**Hand-over after the visit to the blade-server maker's power group**

They need a plug-in triple fan tray: three axial fans in a row that cool one power supply. Each chassis takes two, plus spares: 20,000 a year. It runs round the clock in data-centre air. When a fan fails, a technician draws the supply out 100 mm, swaps the tray and pushes the supply home.

**Targets**
- Carry off 600 W at 15 K air rise or less; 25 K with one fan stopped.
- 12 V, 60 W at most. One failed fan must not stop the others.
- Swap in 60 s, one hand, no tools. Release grip up to 25 N, push-in up to 70 N.
- Impossible to insert reversed.
- 0.8 kg at most.
- No blade within reach of a 12 mm test finger (IEC 62368-1). Moulded plastics UL 94 V-0.
- Ground makes 4 mm before the other contacts and breaks last. Exposed metal within 0.1 ohm of ground.

**The bay (fixed), measured down from its rim**
- 185 mm between end walls. Front to back 66 mm for the first 12 mm, then 42.5 mm against the rear wall, 80 mm deep.
- The tray closes the opening. It may overlap the rim by 7 mm at each end and 0.5 mm along the sides, and rise 2.5 mm above it.
- Each end wall has a slot 22 mm wide, 2.2 to 10.2 mm down, centred 42.5 mm from the rear wall, with 4 mm free behind.
- Contact block 56 x 27 mm, centred 22.5 mm from the rear wall. Eight spring contacts (two 12 V, two ground, one speed command, three speed signals) meet flat lands 74.8 mm down. They push back with 20 N in all and follow 1 mm.
- Two earthed sockets, 10 mm deep, take 4.5 mm pins at (-3.9, +9) and (+3.9, -9) mm from the block's centre. They grip level with the contacts' first touch.

**Design reasoning**

Heights below are for the tray standing on its lid, contacts up.

## What the bay and the heat leave open

Removing 600 W at 15 K takes 600 / (1.2 x 1005 x 15) = 0.033 m³/s, or 33 l/s. With one fan stopped, 25 K still needs 20 l/s.

Three mechanical loads matter:
- The host's contacts push the tray out with 20 N for as long as it is plugged in.
- The hand pushes in against those contacts and the latches together.
- The hand then releases the latches while the contacts still load them.

The 2.5 mm height limit rules out any standing handle or knob.

## Main choices

| Question | Chosen | Alternative and why it loses |
|---|---|---|
| Fan size | three 60 mm, 38 deep | 80 mm: 3 x 80 = 240 mm in a 185 mm bay. 40 mm: 2.25 times the air speed, so five times the velocity pressure |
| Fan source | own frame and impeller on a bought motor | A complete fan with full-depth corner posts: the posts meet the connectors that hang 4.8 mm below the contact board |
| Housing | folded 0.8 mm steel | Moulding with 1.5 mm walls: three fans at 61 mm pitch span 182 mm, leaving 1.5 mm a side and so no play |
| Holding | two sliding latches, squeezed together | One latch and a fixed hook: the tray must tilt or shift about 3 mm to free the hook, but the bay gives 0.6 mm and the pins stand 9.2 mm deep in their sockets |

Thicker sheet also fails on mass. The four large sheet parts weigh about 0.33 kg at 0.8 mm; 1.2 mm would add 0.16 kg to a tray of 0.75 kg.

## Stacking into 42.5 mm

Front to back, the carrier takes 0.8 grille + 38 fan + 1.6 wire guard + 0.3 play + 0.8 ear = 41.5 mm. A 25 mm fan would waste 13 mm, which here holds fixed vanes that straighten the swirl behind the impeller.

Below the fans lies a flat latch box, 65.5 mm front to back. It projects 23.5 mm before the grilles into the wide top of the bay. Turned round, either the carrier strikes the bay's step or the box lands on the rear rim, so the tray cannot seat reversed. The pin pattern looks the same after half a turn and gives no such protection.

## Releasing and lifting with one hand

Each latch carries a hook and a finger well 24 mm square. Thumb and finger reach into the wells, draw the latches together and lift by a lip on each well's inner side.

The hooks stand 3.6 mm outside the carrier's ends. The latches travel 4.2 mm, so the hooks finish 0.6 mm inside. A tab from the box's roof stops the squeeze; the box's end wall stops the return.

Two springs lie between the latches: 0.6 mm wire, 7.4 mm mean diameter, eight working coils.
- Rate: 70,000 x 0.6⁴ / (8 x 7.4³ x 8) = 0.35 N/mm each.
- At rest: 2 x 0.35 x (26 - 18.3) = 5.4 N.
- Fully squeezed: 2 x 0.35 x (26 - 9.9) = 11 N.
- Release under contact load: 10.4 N of spring at 3.6 mm, plus 10 N x 0.35 friction on two faces = about 17 N.

The hook's ramp lies 29° off the way in. At friction 0.35 each latch needs 10.4 x 1.11 / (1 - 0.35 x 1.11) = 19 N. Two latches and the contacts make 58 N.

## Landing blind on the contacts

The contact board rests on the middle fan's flanges, and its ends on those of the outer fans, so the contacts' push goes into the fans and carrier. A bracket above it has a 58 x 29 mm window for the host's block.

Two guide pins stand 9.2 mm above the board. Their cones centre the tray. Their full diameter reaches 5.7 mm up, so ground makes that much before the lands touch. A tongue on the board's rear edge keys it: turned round, it would sit on the grille plate.

The model leaves out the board's small components: each fan gets its own fuse and speed line there, and a diode in its command line.

## Keeping fingers out and air moving

The grille's widest gap is 10.1 mm, between disc and ring. The 23.4 mm disc lies before the 33.5 mm motor seat, so it blocks no air passage. On the inlet side the guard's rings leave 3.4 mm between wires, and the four openings at its centre pass 7.6 mm.

Ten screws hold the fans to the grilles. Twelve behind hold the wire guards, and four of these also pass through the carrier's ears. The middle fan lacks its upper two in front: the right one would reach 10 mm back, and a connector starts at 9.35 mm.

The ears ground the outer wire guards. The middle one is screwed only to plastic and would have no path to ground, so a steel strap ties it to the right one. The strap lies flat on the guards' eyes, under two of the twelve screws, and stays 0.3 mm inside the ears' depth.

## Pieces and processes at 20,000 trays a year

| Piece | Count | Material | Process and what it asks |
|---|---|---|---|
| Carrier | 1 | galvanised DX51D, 0.8 mm | progressive die; reliefs where folds meet, rounded punch corners |
| Board bracket | 1 | same | progressive die; tapped collars clear of folds |
| Latch box | 1 | same | progressive die; open corners, one bend radius |
| Cover | 1 | same | pierced, countersunk, blanked; round corners |
| Guard strap | 1 | same | pierced, countersunk, blanked; round ends |
| Latch | 2 | PC-ABS V0 | injection moulded; even walls, 1° draft, cored from both sides |
| Fan frame | 3 | PBT-GF30 V0 | injection moulded with four slides; bore drilled and reamed |
| Impeller | 3 | PBT-GF30 V0 | injection moulded; blades that do not overlap, pockets for balancing putty |
| Latch spring | 2 | stainless 304 | coiled, ends closed |
| Guide pin | 2 | C10C steel, nickel plated | cold headed; no undercut |
| Contact board | 1 | FR4, 1.6 mm | etched, drilled, gold plated; only ground under the screws |

Bought: ball-bearing motors, circlips, wire guards, four-pole 3 A connectors, screws and labels.

## Order of assembly

1. Set the carrier on the latch box's two pegs and spot weld it.
2. Put the springs between the latches, insert all four, and screw on the cover.
3. Glue and stake each impeller to its rotor and balance it. Glue the stator into the frame and fit its circlip; slide in the rotor, clip its shaft from behind and label the hub.
4. Lower the fans in and screw them to the grilles. Slide the outer guards under the ears, set the middle one, lay the strap across it and the right one, and screw all on.
5. Roll over and solder the pins, and screw the board under its bracket.
6. Hold the bracket above the tray, plug in the fans, lower it and screw its legs to the end walls.

## Check against the brief

| Target | Verdict |
|---|---|
| Bay fit | met at nominal size: 184.4 of 185 mm wide, 41.5 of 42.5 mm deep, 78.2 of 80 mm below the rim, latch box 65.5 of 66 mm and 11.7 of 12 mm down, pins reaching 84 mm, into their sockets. Tolerances are to be worked out |
| Lid | size met: 6 mm overlap at each end, at most 0.5 mm along the sides; 0.8 mm high when pressed home, up to 1.8 mm at the rear edge once the contacts push it out (0.5 mm of play + 0.5 mm of tilt). Air leaking through that gap of up to 1 mm is to be tested |
| 15 K rise | to be tested: three fans of 27 l/s at half their free flow give 40 l/s and 12 K. The supply's air resistance, which settles the flow, must come from the buyer |
| 25 K, one fan stopped | to be tested: estimate 22 K |
| 60 W | met: 3 x 18 = 54 W |
| One fan failed | to be tested; a shorted fan needs about 8 A briefly to blow its fuse, and the buyer must say whether the host gives that without dropping out |
| Grip 25 N, push-in 70 N | grip met by calculation: 17 N at friction 0.35; push-in to be tested: 58 N plus the sockets' grip on the pins, which is not given; 12 N are left for it, so ask for the figure |
| 60 s, one hand, no tools | no tools needed; time to be tested |
| Not reversible | met |
| 0.8 kg | to be weighed: 0.33 sheet + 0.19 motors + about 0.23 mouldings, guards, screws and board = 0.75 kg |
| Test finger | met: 10.1 mm widest gap, and the blades lie 16 mm behind it, beyond the finger's narrower tip |
| V-0 mouldings | met, if the grades bought are rated V-0 at 1 mm |
| Ground first by 4 mm | met: 5.7 mm |
| 0.1 ohm | to be tested for the sheet metal and for the joints of guards and strap. The metal itself takes little: from an ear to the middle guard's far eye run 2 x 71 mm of steel wire of 2.0 mm², 0.14 x 0.142 / 2.0 = 0.01 ohm, and the strap adds less than 0.001 ohm |
| Contacts follow 1 mm | met only at nominal size: 0.2 mm at the slot + 0.3 mm latch play + 0.4 mm of tilt (1.0 mm play over 78 mm, at the block's rear edge 33 mm behind the hooks) = 0.9 mm, which leaves 0.1 mm for tolerances. Folded sheet and moulded latches need more, so the latch play or the carrier's play in the bay must shrink before release |
| Round the clock | not shown: the motor's maker must state its bearing life at 15,000 rpm and at the bay's air temperature, which the buyer must give |

Trade-offs that stay open:
- No flaps stop air running back through a dead fan, which costs most of the margin in that case. If the test exceeds 25 K, flaps must be added, or stronger motors that together stay within 60 W.
- Each fan has only 1 µF of decoupling, because the contacts offer no precharge. What ripple the 12 V line allows is a question for the buyer.
- The lands have thin gold over nickel, not thick hard gold. Each swap brings new lands, but their wear against the host's contacts under the fans' constant vibration needs a test.

design.py (build123d, millimetres) builds the pieces and their assembly, and ends with product, the parts list, where each made piece names the folder of its shop programs. Its other words: bodies: what moves as one, the first standing still; joins: how the copies of a body hold; joints: a tree, each at 0 in the pose drawn; flexible: thin and springy; stops: copies that meet at the end of a range; springs: their two ends; cables: drawn only; order: each copy with the way it comes from, and how far; show: about six seconds of the product at work; set: formed after fitting; part_of: the larger machine; yearly: how many are made in a year; spec: the ratings, loads, sizes and flows of such a product; tools: tool points with their payload.

FILE: design.py
"""Triple fan tray for a blade server's power supply, standing on its cover with the contacts up."""
from math import radians, tan

from build123d import *


# Galvanised sheet and its forms
T, BEND_R, CORNER_R, TAB_R = 0.8, 0.8, 0.6, 2
KNEE = BEND_R + T  # outside radius of a fold
PLAY = 0.4
WALL, DRAFT, CORE_DRAFT = 1.5, 1, 0.6  # mouldings
M3, M3_CLEAR, M3_HEAD, M3_L, COLLAR_H = 3, 3.4, 4.6, 5, 1

# Fans: standard 60 mm face, four holes on a 50 mm square; heights from the inlet face
FAN, FAN_HOLES, FAN_HOLE_D, FAN_PITCH = 60, 50, 4.3, 61
FAN_DEPTH, FAN_FLANGE, BARREL_D, THROAT_D, BELL_FLATS = 38, 4, 58.6, 56, 57
HUB_D, SEAT_FACE, VANES, VANE_X, VANE_SWEEP = 33.5, 37.5, 7, 12, 5
VANE_NOSE, VANE_TAIL, VANE_T, RIB_END, RIB_T = 26.5, 37, 2, 28.5, 1.1
SEAT_RIM, BOSS_END, HUB_FACE, HUB_RIM, TIP_D, BLADES = 26, 22, 1, 25, 55, 5
# Each blade's root and tip: radius, width, leading and trailing edge, thickness along the axis
BLADE_SECTIONS, CAMBER = ((13, 15, 7, 20.5, 2), (28, 30, 7.5, 20, 1.4)), 1.2
CUP_D, CUP_RIM_D, CUP_LAND, CUP_NOSE_D, SHAFT_D, PRESS = 29.5, 30.2, 2, 20, 3, 0.08
LUG_L, LUG_W, LUG_T = 1.5, 3, 1.2
POCKETS, POCKET_DEPTH, POCKET_RING = 10, 2, (11.5, 14.5)
TUBE_D, GLUE_PLAY, RECESS_D, RECESS_FLOOR = 10, 0.05, 18, 35.3
CLIP_D, CLIP_T, GROOVE_D, GROOVE_W, TUBE_END = 12.6, 1, 9.6, 1.1, 37.1  # DIN 471 for a shaft of 10
STACK_D, STACK_H, DRIVER_D, DRIVER_T, DRIVER_BACK = 24, 15, 29, 1, 27.5
LEAD_D, LEAD_X, LEAD_Z, LEAD_NOTCH, LEAD_SLIT = 1.2, 16.5, 31.8, (4.8, 10.2), 1.4  # AWG 24
FAN_SCREW_D, FAN_SCREW_CLEAR, FAN_SCREW_HEAD, FAN_SCREW_L = 5, 5.4, 6.5, 10
FAN_BOSS_L, FAN_BOSS_R = 8, 4.8  # as long as the headers and the board's screws leave room for
GUARD_WIRE, GUARD_RINGS = 1.6, (11, 16, 21, 26)
EYE_D, EYE_HOLE_D, STRAP_W = 8, 5.2, 10

# Carrier: its sizes are the bay's, which follows no standard
WIDTH, ABOVE_AXIS, BELOW_AXIS, RELIEF = 184.4, 35, 31.5, 2
EAR_PLAY, LEG_PLAY = 0.3, 0.1  # room to slide guards and bracket in, which their screws take up
DEPTH = T + FAN_DEPTH + GUARD_WIRE + EAR_PLAY + T
MOUTH_D, MOUTH_FLATS, RING_D, DISC_D, WEB, WEB_R = 62.4, 56.6, 46.8, 23.4, 1.6, 1.2
EAR_W, EAR_FROM_AXIS, EAR_CHAMFER = 11.5, 19, 4
FOOT_DEPTH, PEG_D, PEG_HOLE_D, PEG_H, PEG_Y = 22, 3, 3.2, 0.4, 13
HEEL_Y, HEEL_L, HEEL_W = 31, 13, 13

# Latch box and cover
BOX_L, BOX_TOP, BOX_FRONT, COVER_L, COVER_LAP = WIDTH - 2 * T, 12.5, -23.5, 197, 0.5
BOX_REAR, LIP, LIP_HOLE, LIP_PITCH = 42, 9.5, 6, 75
GUIDE_W, GUIDE_L, GUIDE_OFFSET = 10, 7, 6.5

# Latch: heights from the cover's inner face
HOOK_W, HOOK_OUT, HOOK_CATCH, HOOK_LAND, HOOK_TOP = 21, 3.6, 2.4, 0.5, 9.5
LATCH_W, LATCH_GAP, TRAVEL, HOOK_PLAY, LATCH_PLAY = 27, 9.4, 4.2, 0.6, 0.3
WELL_X, WELL_L, WELL_LIP, SKIN_GAP = 24, 29, 2, 3
SPRING_D, SPRING_WIRE, SPRING_L, SPRING_FREE, SPRING_COILS, SPRING_PITCH = 8, 0.6, 18, 26, 8, 15
SPIGOT_L, SPIGOT_H = 2.5, 6
LATCH_H = BOX_TOP - 2 * T - LATCH_PLAY
LATCH_END, SPRING_SEAT = BOX_L / 2 - T, SPRING_L / 2 + 0.15
LATCH_RIB = (WELL_X + WELL_L + LATCH_END - WALL) / 2
SPIGOT_TOP = (LATCH_H - WALL + SPIGOT_H) / 2
LATCH_Y = BOX_FRONT + LIP + PLAY + LATCH_W / 2
GUIDE_X = LATCH_END - WALL - LATCH_H * tan(radians(DRAFT)) - TRAVEL - GUIDE_W / 2
GUIDE_Y = LATCH_Y + GUIDE_OFFSET

# Board and bracket: pins and pads mate with the host's own contact block
BOARD_L, BOARD_W, BOARD_T, BOARD_R, BOARD_HOLE_D = 77, 36, 1.6, 2, 3.2
BOARD_SCREWS = (68.5, 15.5)
KEY_W, KEY_OUT = 16, 2.5
WINDOW_L, WINDOW_W, LEG_W, BRACKET_NOTCH = 58, 29, 29, 3
LEG_H, LEG_SHOULDER, LEG_HOLE, LEG_PITCH = 13, 4, 8, 14
PAD_L, PAD_W, PAD_SPAN, PAD_PITCH, PAD_SHIFT = 6, 4.8, 31, 7.5, 2.5
PIN_D, PIN_H, PIN_CONE, PIN_TIP_D, PIN_X, PIN_Y = 4.5, 9.2, 3.5, 0.8, 3.9, 9
PIN_TAIL_D, PIN_HOLE_D, PIN_HEAD_D, PIN_HEAD_H, PIN_BORE_D, PIN_SOLID = 3, 3.1, 4.4, 0.3, 2.2, 0.6
HEADER_X, HEADER_Y, POLE_PITCH, POLE_HOLE_D = 20.8, 5.5, 2, 0.8
HEADER_L, HEADER_BACK, HEADER_W, HEADER_H, SOCKET, PLUG_OUT = 6.25, 1.35, 9.9, 4.8, (5, 8.7, 3.6), 2  # 2.0 mm wire-to-board
LABEL_T, HUB_LABEL_D, LABEL_L, LABEL_W, LABEL_X = 0.1, 28.5, 38, 13.5, 56.5

NECK = FAN_DEPTH - FAN_FLANGE  # where a fan's throat is narrowest
FAN_Z = BOX_TOP + BELOW_AXIS
MID_Y = T + FAN_DEPTH / 2
BOARD_Z = FAN_Z + FAN / 2  # the board bears on the middle fan's flanges
BRACKET_TOP, BRACKET_END = BOARD_Z + BOARD_T + T, WIDTH / 2 - T - LEG_PLAY
FAN_XS = (-FAN_PITCH, 0, FAN_PITCH)
CORNERS = [(x + dx * FAN_HOLES / 2, dz * FAN_HOLES / 2) for x in FAN_XS for dx in (-1, 1) for dz in (-1, 1)]
FRONT_SCREWS = [(x, z) for x, z in CORNERS if z < 0 or abs(x) > FAN / 2]
EAR_X = FAN_PITCH + FAN_HOLES / 2
EYE_SCREW_Y = T + FAN_DEPTH + GUARD_WIRE + (FAN_SCREW_HEAD - EYE_HOLE_D) / 2
STRAP_Y = DEPTH - EAR_PLAY  # the strap lies on the guards' eyes
STRAP_SCREWS = [(x, z) for x, z in CORNERS if 0 < x < FAN_PITCH and z < 0]
PEGS = [(side * FAN_PITCH / 2, PEG_Y) for side in (-1, 1)]
COVER_SCREWS = [(x, y) for x in (-LIP_PITCH, 0, LIP_PITCH) for y in (BOX_FRONT + LIP_HOLE, BOX_REAR - LIP_HOLE)]
LEG_SCREWS = [(MID_Y + side * LEG_PITCH / 2, BRACKET_TOP - LEG_HOLE) for side in (-1, 1)]
PINS = [(-PIN_X, PIN_Y), (PIN_X, -PIN_Y)]
HEADERS = [Pos(-HEADER_X, 0) * Rot(Z=180), Pos(HEADER_X, -HEADER_Y), Pos(HEADER_X, HEADER_Y)]
POLES = [(n - 1.5) * POLE_PITCH for n in range(4)]
X, Y, Z = Vector(1, 0, 0), Vector(0, 1, 0), Vector(0, 0, 1)
UP, DOWN = (Align.CENTER, Align.CENTER, Align.MIN), (Align.CENTER, Align.CENTER, Align.MAX)


def span(x0, x1, y0, y1, radius=0):
    """A rectangle between limits."""
    with BuildSketch() as sketch:
        with Locations(((x0 + x1) / 2, (y0 + y1) / 2)):
            Rectangle(x1 - x0, y1 - y0)
        if radius:
            fillet(sketch.vertices(), radius)
    return sketch.sketch


def fold(centre, start, end, length):
    """A square fold of the sheet, which turns about its centre from one direction to the other."""
    with BuildPart() as part:
        with BuildSketch(Plane(centre, x_dir=start, z_dir=start.cross(end))):
            Circle(KNEE)
            Circle(BEND_R, mode=Mode.SUBTRACT)
            Rectangle(KNEE, KNEE, align=Align.MIN, mode=Mode.INTERSECT)
        extrude(amount=length / 2, both=True)
    return part.part


def grille():
    """The eight openings before one fan."""
    with BuildSketch() as sketch:
        Circle(MOUTH_D / 2)
        Rectangle(MOUTH_FLATS, MOUTH_FLATS, mode=Mode.INTERSECT)
        Circle(RING_D / 2, mode=Mode.SUBTRACT)
        Circle(RING_D / 2 - WEB)
        Circle(DISC_D / 2, mode=Mode.SUBTRACT)
        Rectangle(FAN, WEB, mode=Mode.SUBTRACT)
        Rectangle(WEB, FAN, mode=Mode.SUBTRACT)
        fillet(sketch.vertices(), WEB_R)
    return sketch.sketch


def make_carrier():
    """Origin: on the grille face, at the middle fan's axis."""
    side, low = WIDTH / 2, -BELOW_AXIS + RELIEF
    heel_ys = (HEEL_Y - HEEL_L / 2, HEEL_Y + HEEL_L / 2)
    with BuildPart() as carrier:
        with BuildSketch(Plane.XZ):  # grille plate
            add(span(0, side - KNEE, low, ABOVE_AXIS))
            add(span(0, side - RELIEF, -BELOW_AXIS + KNEE, low))
        extrude(amount=-T)
        add(fold((side - KNEE, KNEE, (low + ABOVE_AXIS) / 2), -Y, X, ABOVE_AXIS - low))
        with BuildSketch(Plane.YZ.offset(side)):  # end wall
            add(span(KNEE, DEPTH - KNEE, low, ABOVE_AXIS))
            add(span(*heel_ys, -BELOW_AXIS + KNEE, low))
        extrude(amount=-T)
        add(fold((side - KNEE, HEEL_Y, -BELOW_AXIS + KNEE), X, -Z, HEEL_L))
        with BuildSketch(Plane.XY.offset(-BELOW_AXIS)) as heel:  # stands the end wall on the latch box
            add(span(side - HEEL_W, side - KNEE, *heel_ys))
            fillet(heel.vertices().group_by(Axis.X)[0], TAB_R)
        extrude(amount=T)
        for z0, z1 in ((low, -EAR_FROM_AXIS), (EAR_FROM_AXIS, ABOVE_AXIS)):  # ears behind the outer fan
            add(fold((side - KNEE, DEPTH - KNEE, (z0 + z1) / 2), X, Y, z1 - z0))
            with BuildSketch(Plane.XZ.offset(-DEPTH)) as ear:
                add(span(side - EAR_W, side - KNEE, z0, z1))
                tips = ear.vertices().group_by(Axis.X)[0]
                chamfer([tip for tip in tips if tip.Y > low + T], EAR_CHAMFER)
            extrude(amount=T)
        add(fold(((side - RELIEF) / 2, KNEE, -BELOW_AXIS + KNEE), -Y, -Z, side - RELIEF))
        with BuildSketch(Plane.XY.offset(-BELOW_AXIS)) as foot:
            add(span(0, side - RELIEF, KNEE, FOOT_DEPTH))
            fillet(foot.vertices().group_by(Axis.X)[-1].sort_by(Axis.Y)[-1], TAB_R)
        extrude(amount=T)
        with Locations(Plane.YZ.offset(side)), Locations(*[(y, z - FAN_Z) for y, z in LEG_SCREWS]):
            CounterSinkHole(M3_CLEAR / 2, M3_HEAD / 2, T, 90)
        mirror(about=Plane.YZ)
        with BuildSketch(Plane.XZ):
            with GridLocations(FAN_PITCH, 0, 3, 1):
                add(grille())
        extrude(amount=-T, mode=Mode.SUBTRACT)
        with Locations(Plane.XZ), Locations(*FRONT_SCREWS):
            CounterSinkHole(FAN_SCREW_CLEAR / 2, FAN_SCREW_HEAD / 2, T, 90)
        with Locations(Plane((0, DEPTH, 0), x_dir=X, z_dir=Y)), GridLocations(2 * EAR_X, FAN_HOLES, 2, 2):
            CounterSinkHole(FAN_SCREW_CLEAR / 2, FAN_SCREW_HEAD / 2, T, 90)
        with Locations(*[(x, y, -BELOW_AXIS + T) for x, y in PEGS]):
            Hole(PEG_HOLE_D / 2, T)
    return carrier.part


def make_bracket():
    """Origin: in the middle of the window, on the top face."""
    side = BRACKET_END
    with BuildPart() as bracket:
        with BuildSketch():
            RectangleRounded(2 * (side - BRACKET_NOTCH), FAN_DEPTH - 2 * PLAY, CORNER_R)
            Rectangle(2 * (side - KNEE), LEG_W)
            RectangleRounded(WINDOW_L, WINDOW_W, CORNER_R, mode=Mode.SUBTRACT)
        extrude(amount=-T)
        with GridLocations(*BOARD_SCREWS, 2, 2):
            Cylinder((M3 + T) / 2, COLLAR_H, align=UP)
            Hole(M3 / 2)
        add(fold((side - KNEE, 0, -KNEE), Z, X, LEG_W))
        with BuildSketch(Plane.YZ.offset(side)) as leg:  # its tongue reaches down between the fan's bosses
            tongue = FAN_DEPTH / 2 - FAN_BOSS_L - PLAY
            add(span(-LEG_W / 2, LEG_W / 2, -LEG_SHOULDER, -KNEE))
            add(span(-tongue, tongue, -LEG_H, -LEG_SHOULDER))
            fillet(leg.vertices().filter_by_position(Axis.Y, -LEG_H, -LEG_SHOULDER), CORNER_R)
        extrude(amount=-T)
        with Locations(Plane.YZ.offset(side - T)), Locations(*[(y - MID_Y, -LEG_HOLE) for y, z in LEG_SCREWS]):
            Cylinder((M3 + T) / 2, COLLAR_H, align=DOWN)
            Hole(M3 / 2)
        mirror(about=Plane.YZ)
    return bracket.part


def make_latch_box():
    """Origin: on the cover's outer face, under the middle of the grille face."""
    side, middle = BOX_L / 2, (BOX_FRONT + BOX_REAR) / 2
    half, eave = side - RELIEF, BOX_TOP - KNEE
    front, rear, notch = BOX_FRONT + RELIEF, BOX_REAR - RELIEF, HOOK_W / 2 + HOOK_PLAY
    with BuildPart() as box:
        add(fold((half / 2, BOX_FRONT + KNEE, eave), Z, -Y, half))
        with BuildSketch(Plane.XZ.offset(-BOX_FRONT)):  # front wall, lapping the end wall
            add(span(0, half, T + KNEE, eave))
            add(span(0, side, T + KNEE, BOX_TOP - RELIEF))
        extrude(amount=-T)
        add(fold((side / 2, BOX_FRONT + KNEE, T + KNEE), -Y, -Z, side))
        with BuildSketch(Plane.XY.offset(T)) as lip:
            add(span(0, side, BOX_FRONT + KNEE, BOX_FRONT + LIP))
            fillet(lip.vertices().sort_by_distance((side, middle))[0], TAB_R)
        extrude(amount=T)
        mirror(about=Plane.XZ.offset(-middle))
        with BuildSketch(Plane.XY.offset(BOX_TOP)):  # roof
            add(span(0, half, BOX_FRONT + KNEE, BOX_REAR - KNEE))
            add(span(0, side - KNEE, front, rear))
        extrude(amount=-T)
        add(fold((side - KNEE, middle, eave), Z, X, rear - front))
        with BuildSketch(Plane.YZ.offset(side)) as end:  # end wall, notched for the hook
            add(span(front, rear, 2 * T + PLAY, eave))
            add(span(LATCH_Y - notch, LATCH_Y + notch, 0, T + HOOK_TOP + LATCH_PLAY), mode=Mode.SUBTRACT)
            fillet(end.vertices().filter_by_position(Axis.Y, 0, eave - 0.1), CORNER_R)
        extrude(amount=-T)
        with Locations((GUIDE_X, GUIDE_Y, BOX_TOP - T / 2)):  # a lanced tab guides the latch and stops the squeeze
            Box(GUIDE_W, GUIDE_L, T, align=(Align.CENTER, Align.MIN, Align.CENTER), mode=Mode.SUBTRACT)
            Box(GUIDE_W, T, GUIDE_L, align=DOWN)
        mirror(about=Plane.YZ)
        with Locations(*[(x, y, 2 * T) for x, y in COVER_SCREWS]):  # tapped collars
            Cylinder((M3 + T) / 2, COLLAR_H, align=UP)
            Cylinder(M3 / 2, 2 * COLLAR_H, mode=Mode.SUBTRACT)
        with Locations(*[(x, y, BOX_TOP) for x, y in PEGS]):  # half-sheared pegs locate the carrier
            Cylinder(PEG_D / 2, PEG_H, align=UP)
            with Locations((0, 0, -T)):
                Cylinder(PEG_D / 2, PEG_H, align=UP, mode=Mode.SUBTRACT)
    return box.part


def make_cover():
    """Origin: as the latch box."""
    with BuildPart() as cover:
        with BuildSketch():
            add(span(-COVER_L / 2, COVER_L / 2, BOX_FRONT - COVER_LAP, BOX_REAR + COVER_LAP, CORNER_R))
            window = span(WELL_X - TRAVEL - SKIN_GAP, WELL_X + WELL_L + PLAY, -LATCH_W / 2 - PLAY, LATCH_W / 2 + PLAY, CORNER_R)
            with Locations((0, LATCH_Y)), PolarLocations(0, 2):
                add(window, mode=Mode.SUBTRACT)
        extrude(amount=T)
        with Locations(*[Pos(x, y) * Rot(X=180) for x, y in COVER_SCREWS]):
            CounterSinkHole(M3_CLEAR / 2, M3_HEAD / 2, T, 90)
    return cover.part


def latch_body():
    """The latch before it is cored out, drafted both ways from the level of the hook's catch."""
    with BuildPart() as body:
        with BuildSketch(Plane.XY.offset(HOOK_CATCH), mode=Mode.PRIVATE) as plan:
            add(span(LATCH_GAP / 2, LATCH_END, -LATCH_W / 2, LATCH_W / 2, 1))
        extrude(plan.sketch, LATCH_H - HOOK_CATCH, taper=DRAFT)
        fillet(body.edges().group_by(Axis.Z)[-1], BEND_R)
        extrude(plan.sketch, -HOOK_CATCH, taper=DRAFT)
        with BuildSketch():  # rim of the finger well, which rides in the cover's window
            add(span(WELL_X, WELL_X + WELL_L, -LATCH_W / 2 + 0.1, LATCH_W / 2 - 0.1, 1))
        extrude(amount=-T)
        with BuildSketch(Plane.XY.offset(HOOK_CATCH)):
            add(span(LATCH_END - WALL, WIDTH / 2 + HOOK_OUT, -HOOK_W / 2, HOOK_W / 2))
        extrude(amount=HOOK_TOP - HOOK_CATCH, taper=DRAFT)
        with BuildSketch(Plane.XZ):  # lead-in ramp, 29 degrees off the way in
            Polygon((WIDTH / 2 + HOOK_OUT, HOOK_CATCH + HOOK_LAND), (WIDTH / 2 + HOOK_OUT, HOOK_TOP), (WIDTH / 2, HOOK_TOP), align=None)
        extrude(amount=HOOK_W, both=True, mode=Mode.SUBTRACT)
        with BuildSketch(Plane.XY.offset(HOOK_CATCH + WALL)):  # the ramp is cored to four ribs
            with Locations((LATCH_END + HOOK_OUT, 0)), GridLocations(0, (HOOK_W - WALL) / 3, 1, 3):
                RectangleRounded(2 * HOOK_OUT - PLAY, (HOOK_W - 4 * WALL) / 3, 0.5)
        extrude(amount=HOOK_TOP - HOOK_CATCH, taper=-DRAFT, mode=Mode.SUBTRACT)
    return body.part


def latch_back():
    """What is cored from the latch's back: two rooms, whose floors shut the cover's window, and the ways to lip and spigots."""
    half, lip = LATCH_W / 2 - WALL - 0.2, WELL_X + WALL
    with BuildPart() as rooms:
        with BuildSketch(Plane.XY.offset(LATCH_H)):
            add(span(SPRING_SEAT + WALL, WELL_X, -half, half, 1))
            add(span(WELL_X + WELL_L, LATCH_RIB - WALL / 2, -half, half, 1))
        extrude(amount=WALL - LATCH_H, taper=DRAFT)
        fillet(rooms.edges().group_by(Axis.Z)[0], 0.4)
        with BuildSketch(Plane.XY.offset(LATCH_H)):
            add(span(lip, lip + WELL_LIP + PLAY, 1 - half, half - 1))
        extrude(amount=WALL - T - LATCH_H, taper=DRAFT)
        with BuildSketch(Plane.XY.offset(LATCH_H)), GridLocations(0, SPRING_PITCH, 1, 2):
            add(span(SPRING_SEAT - SPIGOT_L - PLAY, SPRING_SEAT, -WALL / 2 - PLAY, WALL / 2 + PLAY))
        extrude(amount=SPIGOT_TOP - LATCH_H, taper=DRAFT)
    return rooms.part


def make_latch():
    """Origin: on the cover's inner face, midway between the latches. Only the hook shows."""
    half, pocket = LATCH_W / 2 - WALL, SPRING_D / 2 + PLAY
    with BuildPart() as latch:
        add(latch_body())
        with BuildPart(mode=Mode.SUBTRACT) as rooms:
            with BuildSketch():  # spring pockets and cored rooms
                with GridLocations(0, SPRING_PITCH, 1, 2):
                    add(span(LATCH_GAP / 2 - WALL, SPRING_SEAT, -pocket, pocket, CORNER_R))
                add(span(0, SPRING_SEAT, pocket + WALL - SPRING_PITCH / 2, SPRING_PITCH / 2 - pocket - WALL, CORNER_R))
                add(span(LATCH_RIB + WALL / 2, LATCH_END - WALL, -half, half, 1))
            extrude(amount=LATCH_H - WALL, taper=DRAFT)
            with BuildSketch(Plane.XY.offset(-T)):  # finger well, 24 square; the finger hooks under a lip on its inner side
                add(span(WELL_X + WALL + WELL_LIP, WELL_X + WELL_L - WALL, -half, half, 1))
            extrude(amount=LATCH_H - WALL + T, taper=DRAFT)
            fillet(rooms.edges().group_by(Axis.Z)[-1], 0.4)
            with BuildSketch(), GridLocations(0, 2 * GUIDE_OFFSET, 1, 2):  # slots for the box's tab, one for each end of the tray
                slot = T / 2 + PLAY + LATCH_H * tan(radians(DRAFT))
                add(span(GUIDE_X - GUIDE_W / 2 - 1, LATCH_END - WALL, -slot, slot))
            extrude(amount=LATCH_H, taper=DRAFT)
        with BuildSketch(Plane.XY.offset(SPIGOT_TOP)), GridLocations(0, SPRING_PITCH, 1, 2):  # spigots hold the springs' ends
            add(span(SPRING_SEAT - SPIGOT_L, SPRING_SEAT + WALL / 2, -WALL / 2, WALL / 2))
        extrude(amount=-SPIGOT_H, taper=DRAFT)
        add(latch_back(), mode=Mode.SUBTRACT)
    return latch.part


def make_spring():
    with BuildPart() as spring:
        Cylinder(SPRING_D / 2, SPRING_L, align=UP)
        Hole(SPRING_D / 2 - SPRING_WIRE)
    return spring.part

def board_outline():
    """A tongue at the rear keys the board: turned round, it would stand on the edge of the grille plate."""
    with BuildSketch() as sketch:
        RectangleRounded(BOARD_L, BOARD_W, BOARD_R)
        add(span(-KEY_W / 2, KEY_W / 2, 0, BOARD_W / 2 + KEY_OUT))
        fillet(sketch.vertices().filter_by_position(Axis.X, -KEY_W, KEY_W), 1)
    return sketch.sketch

def make_board():
    with BuildPart() as board:
        extrude(board_outline(), BOARD_T)
        with Locations(Rot(X=180)), GridLocations(*BOARD_SCREWS, 2, 2):  # the plugs slide over the flush heads
            CounterSinkHole(BOARD_HOLE_D / 2, M3_HEAD / 2, BOARD_T, 90)
        with Locations(*PINS):
            Hole(PIN_HOLE_D / 2)
        with Locations(*HEADERS), GridLocations(0, POLE_PITCH, 1, 4):
            Hole(POLE_HOLE_D / 2)
    return board.part


def make_guide_pin():
    """Origin: the shoulder on the board's top face."""
    with BuildPart() as pin:
        Cylinder(PIN_D / 2, PIN_H - PIN_CONE, align=UP)
        with Locations((0, 0, PIN_H - PIN_CONE)):
            Cone(PIN_D / 2, PIN_TIP_D / 2, PIN_CONE, align=UP)
        fillet(pin.edges().sort_by(Axis.Z)[-1], 0.4)
        Cylinder(PIN_TAIL_D / 2, BOARD_T, align=DOWN)
        with Locations((0, 0, -BOARD_T)):  # the hollow tail is rolled over on a ground land and soldered
            Cylinder(PIN_HEAD_D / 2, PIN_HEAD_H, align=DOWN)
        with Locations((0, 0, -PIN_SOLID)):
            Cylinder(PIN_BORE_D / 2, BOARD_T, align=DOWN, mode=Mode.SUBTRACT)
    return pin.part


def air_way():
    """The throat of a fan with its two bell mouths."""
    ease = (FAN_DEPTH - 2 * FAN_FLANGE) * tan(radians(CORE_DRAFT))
    with BuildPart() as way:
        with BuildSketch(Plane.XZ):
            Polygon((0, 0), (MOUTH_D / 2, 0), (THROAT_D / 2 + ease, FAN_FLANGE), (THROAT_D / 2, NECK),
                    (MOUTH_D / 2, FAN_DEPTH), (0, FAN_DEPTH), align=None)
        revolve(axis=Axis.Z)
        with BuildSketch(Plane.XY.offset(FAN_DEPTH / 2)):
            Rectangle(BELL_FLATS, BELL_FLATS)
        extrude(amount=FAN_DEPTH / 2, both=True, taper=-DRAFT, mode=Mode.INTERSECT)
    return way.part


def waist(depth):
    """The room that begins so deep behind both faces of a fan, and widens toward all four sides."""
    with BuildPart() as room:
        for plane in (Plane.XZ, Plane.YZ):
            with BuildSketch(plane.shift_origin((0, 0, FAN_DEPTH / 2))):
                Rectangle(2 * FAN, FAN_DEPTH - 2 * depth)
            extrude(amount=FAN, both=True, taper=-CORE_DRAFT)
    return room.part


def vanes(lee=False):
    """The fixed vanes, which leave the motor seat at a slant and turn the swirl straight; with lee, the room from their middles to the neck."""
    nose, heel, root = (VANE_X - VANE_SWEEP, VANE_NOSE + 0.8), (VANE_X - VANE_SWEEP + 0.6, VANE_NOSE), (VANE_X + VANE_T, NECK)
    with BuildPart() as vane:
        with BuildSketch(Plane.XZ):
            with BuildLine():
                if lee:
                    TangentArc((VANE_X + VANE_T / 2, NECK), nose, tangent=(-0.1, -1))
                    Polyline(nose, (nose[0] - 0.4, NECK), (VANE_X + VANE_T / 2, NECK))
                else:
                    TangentArc((VANE_X, NECK), nose, tangent=(-0.2, -1))
                    Line(nose, heel)
                    TangentArc(root, heel, tangent=(-0.1, -1))
                    Polyline(root, (VANE_X + VANE_T - 0.4, VANE_TAIL), (VANE_X + 0.6, VANE_TAIL), (VANE_X, NECK))
            make_face()
        extrude(amount=-FAN / 2)
    return [place * vane.part for place in PolarLocations(0, VANES)]


def make_fan_frame():
    """Origin: in the inlet face; the air leaves along +z."""
    floor, ease = SEAT_FACE - WALL, (NECK - SEAT_RIM) * tan(radians(DRAFT))
    with BuildPart() as frame:
        with BuildSketch(Plane.XY.offset(FAN_FLANGE)):
            RectangleRounded(FAN, FAN, 4)
        extrude(amount=-FAN_FLANGE, taper=DRAFT)
        chamfer(frame.edges().group_by(Axis.Z)[0], 0.6)
        add(waist(FAN_FLANGE), mode=Mode.SUBTRACT)
        with BuildSketch(mode=Mode.PRIVATE) as boss:  # behind each screw hole, tied to the barrel
            near, far = FAN_HOLES / 2 - FAN_BOSS_R, FAN_HOLES / 2 + FAN_BOSS_R
            Polygon((near - 0.3, near - 0.3), (far, near), (far, far), (near, far), align=None)
            fillet(boss.vertices().sort_by_distance((0, 0))[1:], FAN_BOSS_R - 0.2)
        with BuildSketch(Plane.XY.offset(FAN_FLANGE / 2)), PolarLocations(0, 4):
            add(boss.sketch)
        extrude(amount=FAN_BOSS_L)
        add(waist(FAN_BOSS_L), mode=Mode.SUBTRACT)
        with GridLocations(FAN_HOLES, FAN_HOLES, 2, 2):
            Hole(FAN_HOLE_D / 2)
        Cylinder(BARREL_D / 2, FAN_DEPTH / 2, align=UP)
        mirror(about=Plane.XY.offset(FAN_DEPTH / 2))
        with BuildPart(mode=Mode.SUBTRACT):
            add(air_way())
            add(vanes(), mode=Mode.SUBTRACT)
            with BuildPart(mode=Mode.SUBTRACT):  # behind each vane, seat and barrel are drafted the other way
                add(vanes(lee=True))
                with BuildSketch(Plane.XZ):
                    inner, outer = HUB_D / 2 + 0.05, THROAT_D / 2 - 0.05
                    Polygon((inner + ease, SEAT_RIM), (outer - ease, SEAT_RIM), (outer, NECK), (inner, NECK), align=None)
                revolve(axis=Axis.Z, mode=Mode.SUBTRACT)
        with BuildSketch(Plane.XY.offset(NECK), mode=Mode.PRIVATE) as seat:
            Circle(HUB_D / 2)
        extrude(seat.sketch, SEAT_FACE - NECK, taper=DRAFT)
        extrude(seat.sketch, SEAT_RIM - NECK, taper=DRAFT)
        with BuildPart(mode=Mode.SUBTRACT):  # room for the motor's driver; a rib runs from the boss to each vane's root
            with BuildSketch(Plane.XY.offset(SEAT_RIM)):
                Circle(HUB_D / 2 - WALL)
            extrude(amount=floor - SEAT_RIM, taper=DRAFT)
            for place in PolarLocations(0, VANES):
                with BuildSketch(Plane.XY.offset(RIB_END)), Locations(place):
                    add(span(TUBE_D / 2, HUB_D / 2, -RIB_T / 2, RIB_T / 2))
                extrude(amount=floor - RIB_END, taper=-CORE_DRAFT, mode=Mode.SUBTRACT)
        for radius, z in ((TUBE_D / 2, BOSS_END), (RECESS_D / 2, RECESS_FLOOR - WALL)):  # boss for the bearing tube
            with BuildSketch(Plane.XY.offset(z)):
                Circle(radius + WALL)
            extrude(amount=floor - z, taper=-DRAFT)
        with BuildSketch(Plane.XY.offset(RECESS_FLOOR)):  # under the label, the tube's circlip and the shaft's end lie open
            Circle(RECESS_D / 2)
        extrude(amount=SEAT_FACE - RECESS_FLOOR, taper=-DRAFT, mode=Mode.SUBTRACT)
        Hole(TUBE_D / 2)
        with BuildSketch(Plane.XY.offset(SEAT_RIM)):  # the leads leave the seat by a notch
            add(span(VANE_X - 1, HUB_D / 2 + 0.5, *LEAD_NOTCH))
        extrude(amount=LEAD_Z + LEAD_D - SEAT_RIM, taper=DRAFT, mode=Mode.SUBTRACT)
        with BuildSketch(Plane.XZ.offset(-THROAT_D / 3)), Locations((LEAD_X, LEAD_Z)):  # and the throat by a window
            Rectangle(3 * LEAD_D, 2 * LEAD_D)
        extrude(amount=-THROAT_D / 6, taper=-DRAFT, mode=Mode.SUBTRACT)
        with BuildSketch(Plane.XY.offset(LEAD_Z)):  # they are laid in through a slit, beside which the flange hooks over them
            add(span(LEAD_X + LEAD_D / 2, LEAD_X + LEAD_D / 2 + LEAD_SLIT, THROAT_D / 3, FAN / 2 + 1))
        extrude(amount=FAN_DEPTH - LEAD_Z, taper=-DRAFT, mode=Mode.SUBTRACT)
    return frame.part


def make_circlip():
    with BuildPart() as clip:
        with BuildSketch():
            Circle(CLIP_D / 2)
            with GridLocations(4, 0, 2, 1), Locations((0, CLIP_D / 2)):
                Circle(1.5)
                Circle(0.75, mode=Mode.SUBTRACT)
            Circle(GROOVE_D / 2, mode=Mode.SUBTRACT)
            add(span(-0.6, 0.6, 0, CLIP_D), mode=Mode.SUBTRACT)
        extrude(amount=CLIP_T)
    return clip.part


def blades(lee=False):
    """The cambered blades; with lee, the room from the middle of each blade to the hub's rim."""
    with BuildPart() as blade:
        for radius, width, leading, trailing, thick in BLADE_SECTIONS:
            camber = [(-width / 2, leading), (0, (leading + trailing) / 2 - CAMBER), (width / 2, trailing)]
            with BuildSketch(Plane.YZ.offset(radius)):
                with BuildLine():
                    face = ThreePointArc(*[(y, z + lee * thick / 2) for y, z in camber])
                    if lee:
                        back = Line((-width / 2 - 1, HUB_RIM), (width / 2 + 0.3, HUB_RIM))
                    else:
                        back = ThreePointArc(*[(y, z + thick) for y, z in camber])
                    Line(face @ 0, back @ 0)
                    Line(face @ 1, back @ 1)
                make_face()
        loft(ruled=True)
        Cylinder(TIP_D / 2, FAN_DEPTH, align=UP, mode=Mode.INTERSECT)
    return [place * blade.part for place in PolarLocations(0, BLADES)]


def lugs(staked=True):
    """The lugs that stand on the hub's rim as moulded, and are staked hot into the notches of the motor's cup."""
    with BuildPart() as ring:
        with BuildSketch(Plane.XY.offset(HUB_RIM)), PolarLocations(CUP_RIM_D / 2 + 0.2, BLADES):
            add(span(*((-LUG_L, 0) if staked else (0, LUG_T)), -LUG_W / 2, LUG_W / 2))
        extrude(amount=-LUG_T if staked else LUG_L, taper=3 * DRAFT)
    return ring.part


def make_impeller(staked=True):
    """Origin: as the fan frame. It runs clockwise, seen from the outlet."""
    floor = HUB_FACE + WALL
    with BuildPart() as impeller:
        with BuildSketch(Plane.XY.offset(HUB_RIM)):
            Circle(HUB_D / 2)
        extrude(amount=HUB_FACE - HUB_RIM, taper=DRAFT)
        fillet(impeller.edges().sort_by(Axis.Z)[0], WALL)
        with BuildPart():  # behind each blade the hub is drafted the other way
            add(blades(lee=True))
            with BuildSketch(Plane.XY.offset(HUB_RIM)):
                Circle(HUB_D / 2 + 0.1)
            extrude(amount=-HUB_RIM, taper=-DRAFT, mode=Mode.INTERSECT)
        add(blades())
        with BuildSketch(Plane.XZ) as bore:  # two short lands centre the motor's cup; the room between them holds the glue
            low, high, nose = (CUP_D - PRESS) / 2, (CUP_RIM_D - PRESS) / 2, CUP_NOSE_D / 2
            ease, shoulder = CUP_LAND * tan(radians(DRAFT)), floor + POCKET_DEPTH
            Polygon((0, floor), (nose + 0.1, floor), (nose + 0.2, shoulder), (low - ease / 2, shoulder), (low + ease, shoulder + 1.5 * CUP_LAND),
                    (high, HUB_RIM - CUP_LAND), (high + ease, HUB_RIM), (0, HUB_RIM), align=None)
            fillet(bore.vertices().sort_by_distance((low, shoulder))[0], 1)
        revolve(axis=Axis.Z, mode=Mode.SUBTRACT)
        with BuildSketch(Plane.XY.offset(HUB_FACE)):  # a ring of pockets for balancing putty
            Circle(POCKET_RING[1])
            Circle(POCKET_RING[0], mode=Mode.SUBTRACT)
            with PolarLocations(HUB_D / 2, POCKETS):
                Rectangle(HUB_D / 2, RIB_T, mode=Mode.SUBTRACT)
        extrude(amount=POCKET_DEPTH, taper=DRAFT, mode=Mode.SUBTRACT)
        add(lugs(staked))
    return impeller.part


def make_stator():
    """The motor's fixed part: bearing tube, wound stack, and the driver board on its insulator. Origin: as the fan frame."""
    collar, stack_face = TUBE_D + 3 * WALL, BOSS_END - STACK_H
    with BuildPart() as stator:
        for d, z0, z1 in ((STACK_D, stack_face, BOSS_END), (collar + 2, BOSS_END, DRIVER_BACK), (DRIVER_D, DRIVER_BACK - DRIVER_T, DRIVER_BACK)):
            with Locations((0, 0, z0)):
                Cylinder(d / 2, z1 - z0, align=UP)
        with Locations((0, 0, BOSS_END)):
            Cylinder(collar / 2, DRIVER_BACK - BOSS_END, align=UP, mode=Mode.SUBTRACT)
            Cylinder((TUBE_D - GLUE_PLAY) / 2, TUBE_END - BOSS_END, align=UP)
        with Locations((0, 0, RECESS_FLOOR)):
            Cylinder(TUBE_D / 2, GROOVE_W, align=UP, mode=Mode.SUBTRACT)
            Cylinder(GROOVE_D / 2, GROOVE_W, align=UP)
        with Locations((0, 0, TUBE_END)):  # the shaft's clip lies in the tube's mouth
            CounterBoreHole(SHAFT_D / 2 + 0.02, TUBE_D / 2 - 1, TUBE_END - RECESS_FLOOR)
    return stator.part


def make_rotor():
    """The motor's turning part: stepped steel cup with a notched rim, ring magnet, shaft and clip. Origin: as the fan frame."""
    floor = HUB_FACE + WALL
    shoulder = floor + POCKET_DEPTH
    with BuildPart() as rotor:
        with Locations((0, 0, shoulder)):
            Cylinder(CUP_D / 2, HUB_RIM - shoulder, align=UP)
        fillet(rotor.edges().sort_by(Axis.Z)[0], 1.2)
        with Locations((0, 0, HUB_RIM)):
            Cylinder(CUP_RIM_D / 2, CUP_LAND, align=DOWN)
            Hole(STACK_D / 2 + 0.5, HUB_RIM - shoulder - 1)
        add(lugs(), mode=Mode.SUBTRACT)
        with Locations((0, 0, floor)):
            Cylinder(CUP_NOSE_D / 2, POCKET_DEPTH, align=UP)
            Cylinder(SHAFT_D / 2, TUBE_END - PLAY - floor, align=UP)
        with Locations((0, 0, RECESS_FLOOR + 0.1)):
            Cylinder(SHAFT_D, PLAY, align=UP)
    return rotor.part


def make_guard():
    """Wire finger guard for a 60 mm fan: four rings on four legs with eyes."""
    reach = FAN_HOLES / 2 ** 0.5
    with BuildPart() as guard:
        with Locations((0, 0, GUARD_WIRE / 2)):
            for angle in (45, -45):
                with Locations(Rot(Z=angle)):
                    Cylinder(GUARD_WIRE / 2 - 0.05, 2 * reach, rotation=(0, 90, 0))
        with GridLocations(FAN_HOLES, FAN_HOLES, 2, 2):
            Cylinder(EYE_D / 2, GUARD_WIRE, align=UP)
            Hole(EYE_HOLE_D / 2)
        with Locations((0, 0, 1.2 * GUARD_WIRE)):
            for radius in GUARD_RINGS:
                Torus(radius, GUARD_WIRE / 2)
    return guard.part


def make_strap():
    """Ties the middle fan's guard to the right one, which the ears ground. Origin: midway between its screws, on the outer face."""
    with BuildPart() as strap:
        with BuildSketch():
            SlotCenterToCenter(FAN_PITCH - FAN_HOLES, STRAP_W)
        extrude(amount=-T)
        with GridLocations(FAN_PITCH - FAN_HOLES, 0, 2, 1):
            CounterSinkHole(FAN_SCREW_CLEAR / 2, FAN_SCREW_HEAD / 2, T, 90)
    return strap.part


def make_flat_screw(d, head, length):
    """Countersunk screw with a small head and a cross recess. Origin: the head's top."""
    with BuildPart() as screw:
        Cone(d / 2, head / 2, (head - d) / 2, align=DOWN)
        Cylinder(d / 2, length, align=DOWN)
        chamfer(screw.edges().sort_by(Axis.Z)[0], d / 10)
        with BuildPart(mode=Mode.SUBTRACT):
            Box(head, d / 5, d, align=DOWN)
            Box(d / 5, head, d, align=DOWN)
            Cone(d / 6, head / 3.4, d / 2.5, align=DOWN, mode=Mode.INTERSECT)
    return screw.part


def make_header():
    """Side-entry header under the board; the tails stand through it. Origin: the middle of the row of tails."""
    with BuildPart() as header:
        with Locations(((HEADER_L - HEADER_BACK) / 2, 0, -HEADER_H / 2)):
            Box(HEADER_L + HEADER_BACK, HEADER_W, HEADER_H)
        with Locations((HEADER_L - SOCKET[0] / 2, 0, -HEADER_H / 2)):
            Box(*SOCKET, mode=Mode.SUBTRACT)
        with GridLocations(0, POLE_PITCH, 1, 4):
            Box(0.5, 0.5, 3.4, align=UP)
    return header.part


def make_plug():
    with BuildPart() as plug:
        with Locations((HEADER_L - SOCKET[0] / 2, 0, -HEADER_H / 2)):
            Box(SOCKET[0], SOCKET[1] + PRESS / 2, SOCKET[2])
        with Locations((HEADER_L + PLUG_OUT / 2, 0, -HEADER_H / 2)):
            Box(PLUG_OUT, HEADER_W, HEADER_H - PLAY)
    return plug.part


def make_hub_label():
    with BuildPart() as label:
        Cylinder(HUB_LABEL_D / 2, LABEL_T, align=UP)
    return label.part


def make_part_label():
    with BuildPart() as label:
        with BuildSketch():
            RectangleRounded(LABEL_L, LABEL_W, 1)
        extrude(amount=LABEL_T)
    return label.part


# The right fan is turned a quarter, so that its leads leave toward the board.
FANS = [Pos(x, T + FAN_DEPTH, FAN_Z) * Rot(X=90) * Rot(Z=turn) for x, turn in zip(FAN_XS, (0, 0, 90))]
ROTORS = [place * Rot(Z=turn) for place, turn in zip(FANS, (45, 45, -15))]
BOARD = Pos(0, MID_Y, BOARD_Z)
SPRING_Z = T + (LATCH_H - WALL) / 2
SPRING_YS = (LATCH_Y - SPRING_PITCH / 2, LATCH_Y + SPRING_PITCH / 2)
# Each fan's leads lie in a loop between the barrels, which lets the board be plugged in above the tray
LEAD_LOOPS = [[Pos(-42, 13, 70) * Rot(X=-90), Pos(-35, 27, 63.5) * Rot(X=-90), Pos(-30.5, 24, 56) * Rot(X=90)],
              [Pos(16, 10, 71) * Rot(X=-90), Pos(19, 15, 67.9) * Rot(Y=130, Z=90), Pos(30.5, 18, 58) * Rot(X=-90), Pos(30.5, 21, 62)],
              [Pos(31, 11, 55) * Rot(X=-110), Pos(30.5, 25, 52.5) * Rot(X=-90), Pos(30.5, 29, 59)]]


def leads():
    """Ground, 12 V, speed signal and speed command of each fan, from its motor's driver to its plug."""
    def station(place, point, way):
        at = (place * Pos(point)).position
        return ["frame", list(at), list((place * Pos(Vector(point) + way)).position - at)]

    bundle = {"black": (0.5, -0.5), "red": (1, 0.5), "blue": (0, 0.5), "yellow": (-1, 0.5)}
    for fan, loop, header in zip(FANS, LEAD_LOOPS, HEADERS):
        for pole, (colour, (across, along)) in zip(POLES, bundle.items()):
            dx, dz = across * LEAD_D, along * LEAD_D
            yield {"d": LEAD_D, "finish": f"{colour} plastic", "through": [
                station(fan, (VANE_X - 1, sum(LEAD_NOTCH) / 2 + pole * LEAD_D / POLE_PITCH, DRIVER_BACK), X + Z),
                station(fan, (LEAD_X + 1.5 + dx, 12, LEAD_Z + dz), Y),
                station(fan, (LEAD_X + dx, 25, LEAD_Z + dz), Y),
                *[station(turn, (dx, -dz, 0), Z) for turn in loop],
                station(BOARD * header, (HEADER_L + PLUG_OUT + 2, pole, -HEADER_H - 1), Z),
                station(BOARD * header, (HEADER_L + PLUG_OUT, pole, -HEADER_H / 2), -X)]}


def copies(name, count, first=1):
    return [f"{name}-{n}" for n in range(first, first + count)]


if __name__ == "__main__":
    latch, spring, pin = make_latch(), make_spring(), make_guide_pin()
    frame, impeller, stator, rotor = make_fan_frame(), make_impeller(), make_stator(), make_rotor()
    guard, header, plug, circlip = make_guard(), make_header(), make_plug(), make_circlip()
    fan_screw, case_screw = make_flat_screw(FAN_SCREW_D, FAN_SCREW_HEAD, FAN_SCREW_L), make_flat_screw(M3, M3_HEAD, M3_L)
    hub_label, part_label = make_hub_label(), make_part_label()
    assembly = Compound(children=[
        Pos(0, 0, FAN_Z) * make_carrier(),  # Carrier-1
        Pos(0, MID_Y, BRACKET_TOP) * make_bracket(),  # Board bracket-1
        Pos(0, 0, 0) * make_latch_box(),  # Latch box-1
        Pos(0, 0, 0) * make_cover(),  # Cover-1
        *[Pos(0, LATCH_Y, T) * Rot(Z=turn) * latch for turn in (180, 0)],  # Latch
        *[Pos(-SPRING_L / 2, y, SPRING_Z) * Rot(Y=90) * spring for y in SPRING_YS],  # Latch spring
        BOARD * make_board(),  # Contact board-1
        *[BOARD * Pos(x, y, BOARD_T) * pin for x, y in PINS],  # Guide pin
        *[BOARD * place * header for place in HEADERS],  # Fan header
        *[BOARD * place * plug for place in HEADERS],  # Fan plug
        *[place * frame for place in FANS],  # Fan frame
        *[place * stator for place in FANS],  # Fan motor stator
        *[place * rotor for place in ROTORS],  # Fan motor rotor
        *[place * impeller for place in ROTORS],  # Fan impeller
        *[place * Pos(Z=RECESS_FLOOR) * circlip for place in FANS],  # Tube circlip
        *[place * Rot(X=180) * guard for place in FANS],  # Finger guard
        Pos(FAN_PITCH / 2, STRAP_Y, FAN_Z - FAN_HOLES / 2) * Rot(X=-90) * make_strap(),  # Guard strap-1
        *[Pos(x, 0, FAN_Z + z) * Rot(X=90) * fan_screw for x, z in FRONT_SCREWS],  # Fan screw
        *[Pos(x, DEPTH if abs(x) == EAR_X else STRAP_Y if (x, z) in STRAP_SCREWS else EYE_SCREW_Y, FAN_Z + z) * Rot(X=-90) * fan_screw for x, z in CORNERS],  # Fan screw
        *[Pos(x, y, 0) * Rot(X=180) * case_screw for x, y in COVER_SCREWS],  # Case screw
        *[Pos(side * WIDTH / 2, y, z) * Rot(Y=side * 90) * case_screw for side in (-1, 1) for y, z in LEG_SCREWS],  # Case screw
        *[BOARD * place * Rot(X=180) * case_screw for place in GridLocations(*BOARD_SCREWS, 2, 2)],  # Board screw
        *[place * Pos(Z=SEAT_FACE) * hub_label for place in FANS],  # Hub label
        *[Pos(side * LABEL_X, MID_Y, BRACKET_TOP) * part_label for side in (-1, 1)],  # Part label
    ])

SHEET = {"material": "galvanised steel DX51D", "finish": "zinc steel"}
FAN_PLASTIC = {"material": "PBT-GF30 V0", "finish": "black plastic"}
# Stator and rotor are the two parts of one motor, of which the tray has three
MOTOR = {"bought": "brushless fan motor 12 V 18 W, 15000 rpm, four wires, two ball bearings, grooved tube; drives a fan 60 x 38 to 57 CFM 625 Pa",
         "material": "steel", "finish": "zinc steel"}
FLUSH_SCREW = {"bought": "small-head countersunk screw M3 x 5, head 4.6 x 0.8, cross recess, locking patch", "material": "steel", "finish": "zinc steel",
               "threads": [{"male": True, "d": M3, "pitch": 0.5, "from": [0, 0, -T], "to": [0, 0, -M3_L]}]}
SIDES = (("left", -1), ("right", 1))
product = {
    "name": "Triple fan tray",
    "yearly": 20000,
    "part_of": "blade server power supply",

    "pieces": {
        "Carrier": {"folder": "carrier", **SHEET},
        "Board bracket": {"folder": "bracket", **SHEET},
        "Latch box": {"folder": "latch_box", **SHEET},
        "Cover": {"folder": "cover", **SHEET},
        "Guard strap": {"folder": "guard_strap", **SHEET},
        "Latch": {"folder": "latch", "material": "PC-ABS V0", "finish": "#8db83c plastic"},
        "Latch spring": {"folder": "spring", "material": "stainless steel 304", "finish": "stainless steel"},
        "Contact board": {"folder": "board", "material": "FR4", "finish": "green"},
        "Guide pin": {"folder": "guide_pin", "material": "cold-heading steel C10C", "finish": "nickel", "set": True},
        "Fan frame": {"folder": "fan_frame", **FAN_PLASTIC},
        "Fan impeller": {"folder": "impeller", **FAN_PLASTIC, "set": True},
        "Fan motor stator": {**MOTOR, "grams": 38},
        "Fan motor rotor": {**MOTOR, "grams": 24},
        "Finger guard": {"bought": "wire finger guard for a 60 mm fan", "material": "steel", "finish": "nickel", "grams": 10},
        "Tube circlip": {"bought": "circlip DIN 471 10 x 1", "material": "spring steel", "finish": "blackened steel", "flexible": True},
        "Fan header": {"bought": "side-entry header, Hirose DF3 type, 4 poles, 2.0 pitch, 3 A", "material": "PA6 V0", "finish": "white plastic", "grams": 0.3},
        "Fan plug": {"bought": "crimp plug, Hirose DF3 type, 4 poles, 2.0 pitch, 3 A on AWG 24", "material": "PA6 V0", "finish": "white plastic", "grams": 0.3},
        "Fan screw": {"bought": "thread-forming countersunk fan screw 5 x 10, cross recess", "material": "steel", "finish": "blackened steel",
                      "threads": [{"male": True, "d": FAN_SCREW_D, "pitch": -1.5, "from": [0, 0, -T], "to": [0, 0, -FAN_SCREW_L]}]},
        "Case screw": FLUSH_SCREW,
        "Board screw": FLUSH_SCREW,
        "Hub label": {"bought": "self-adhesive polyester label, round 28.5", "material": "PET", "finish": "white plastic"},
        "Part label": {"bought": "self-adhesive polyester label 38 x 13.5", "material": "PET", "finish": "white plastic"},
    },
    "bodies": {"frame": ["Carrier-1"], "left latch": ["Latch-1"], "right latch": ["Latch-2"],
               **{f"rotor {n}": [f"Fan impeller-{n}", f"Fan motor rotor-{n}"] for n in (1, 2, 3)}},
    "joins": [
        ["Carrier-1", "Latch box-1", "weld"],  # six spot welds through the foot and one through each heel
        *[[name, "Contact board-1", how] for name in copies("Guide pin", 2) for how in ("stake", "solder")],
        *[[name, "Contact board-1", "solder"] for name in copies("Fan header", 3)],
        *[[f"Fan plug-{n}", f"Fan header-{n}", "press"] for n in (1, 2, 3)],  # a friction lock with two small bumps
        *[[f"Hub label-{n}", f"Fan frame-{n}", "glue"] for n in (1, 2, 3)],
        *[[f"Fan motor stator-{n}", f"Fan frame-{n}", "glue"] for n in (1, 2, 3)],  # epoxy, over the boss's whole length
        *[[f"Tube circlip-{n}", f"Fan motor stator-{n}", "snap"] for n in (1, 2, 3)],
        *[[f"Fan motor rotor-{n}", f"Fan impeller-{n}", how] for n in (1, 2, 3) for how in ("stake", "glue")],
        *[[name, "Board bracket-1", "glue"] for name in copies("Part label", 2)],
    ],
    "joints": [
        *[{"name": f"{hand} latch", "type": "slide", "on": "frame", "moves": f"{hand} latch", "at": [side * WELL_X, LATCH_Y, SPRING_Z],
           "axis": [-side, 0, 0], "range": [0, TRAVEL]} for hand, side in SIDES],
        *[{"name": f"fan {n}", "type": "hinge", "on": "frame", "moves": f"rotor {n}", "at": [x, MID_Y, FAN_Z], "axis": [0, 1, 0]}
          for n, x in enumerate(FAN_XS, 1)],
    ],
    "stops": [{"joint": f"{hand} latch", "at": at, "between": [f"Latch-{n}", "Latch box-1"]}
              for n, (hand, side) in enumerate(SIDES, 1) for at in (0, TRAVEL)],
    "springs": [{"copy": f"Latch spring-{n}", "from": ["left latch", [-SPRING_L / 2, y, SPRING_Z]], "to": ["right latch", [SPRING_L / 2, y, SPRING_Z]]}
                for n, y in enumerate(SPRING_YS, 1)],
    "cables": list(leads()),
    "order": [
        {"put": ["Latch box-1"]},
        {"put": ["Carrier-1"], "from": [0, 0, 1], "travel": 20},
        {"group": "latches", "steps": [
            {"put": ["Latch-1"]},
            {"put": copies("Latch spring", 2), "from": [1, 0, 0], "travel": 15},
            {"put": ["Latch-2"], "from": [1, 0, 0], "travel": 15}]},
        {"put": ["@latches"], "from": [0, 0, -1], "travel": 20},
        {"put": ["Cover-1"], "from": [0, 0, -1], "travel": 20},
        {"put": copies("Case screw", 6), "from": [0, 0, -1], "travel": 15},
        # Each rotor is staked and balanced loose, then slid into its glued stator and clipped through the opening under the label
        *[step for n in (1, 2, 3) for step in (
            {"group": f"fan {n}", "steps": [
                {"put": [f"Fan motor stator-{n}", f"Fan motor rotor-{n}"]},
                {"put": [f"Fan impeller-{n}"], "from": [0, 1, 0], "travel": 35},
                {"put": [f"Fan frame-{n}"], "from": [0, -1, 0], "travel": 45},
                {"put": [f"Tube circlip-{n}"], "from": [0, -1, 0], "travel": 10},
                {"put": [f"Hub label-{n}"], "from": [0, -1, 0], "travel": 10}]},
            {"put": [f"@fan {n}"], "from": [0, 0, 1], "travel": 75})],
        {"put": copies("Fan screw", 10), "from": [0, -1, 0], "travel": 40},
        {"put": ["Finger guard-1"], "path": [[15, 0, 0], [0, 20, 0]]},
        {"put": ["Finger guard-3"], "path": [[-15, 0, 0], [0, 20, 0]]},
        {"put": ["Finger guard-2"], "from": [0, 1, 0], "travel": 20},
        {"put": ["Guard strap-1"], "from": [0, 1, 0], "travel": 20},
        {"put": copies("Fan screw", 12, 11), "from": [0, 1, 0], "travel": 20},
        {"group": "contacts", "steps": [
            {"put": ["Contact board-1"]},
            {"put": copies("Guide pin", 2), "from": [0, 0, 1], "travel": 15},
            {"put": copies("Fan header", 3), "from": [0, 0, -1], "travel": 15},
            {"put": ["Board bracket-1"], "from": [0, 0, 1], "travel": 30},
            {"put": copies("Board screw", 4), "from": [0, 0, -1], "travel": 20},
            # The plugs hang on the fans' leads, and go in last, while the bracket is held above the tray
            {"put": ["Fan plug-1"], "from": [-1, 0, 0], "travel": 20},
            {"put": copies("Fan plug", 2, 2), "from": [1, 0, 0], "travel": 20},
        ]},
        {"put": ["@contacts"], "from": [0, 0, 1], "travel": 30},
        {"put": copies("Case screw", 2, 7), "from": [-1, 0, 0], "travel": 20},
        {"put": copies("Case screw", 2, 9), "from": [1, 0, 0], "travel": 20},
        {"put": copies("Part label", 2), "from": [0, 0, 1], "travel": 15},
    ],
    "show": [
        {"move": {"left latch": TRAVEL, "right latch": TRAVEL}, "seconds": 1},
        {"move": {"left latch": 0, "right latch": 0}, "seconds": 0.6},
        {"move": {"fan 1": 2160, "fan 2": 2160, "fan 3": 2160}, "seconds": 4.4, "steady": True},
    ],
    "spec": {
        "size": [COVER_L, None, BOARD_Z + BOARD_T + PIN_H], "grams": 700, "volts": 12, "watts": 54,
        "mates": [["Fan frame-1", "fan 60"], ["Carrier-1", "fan 60 seat"]],
        # Finger and thumb squeeze both latches at once, and lift the tray by their wells
        "swap": {"pull": [0, 0, -1], "grip": "Latch-1", "release": "left latch", "tools": False},
        "loads": [{"on": "Contact board-1", "newtons": 20, "way": [0, 0, -1]}],  # the host's eight spring contacts
        "air": {"in": [0, 1, 0], "watts": 600, "rise": 15},  # with three fans running; with one stopped the rise is near 22 K
    },
}
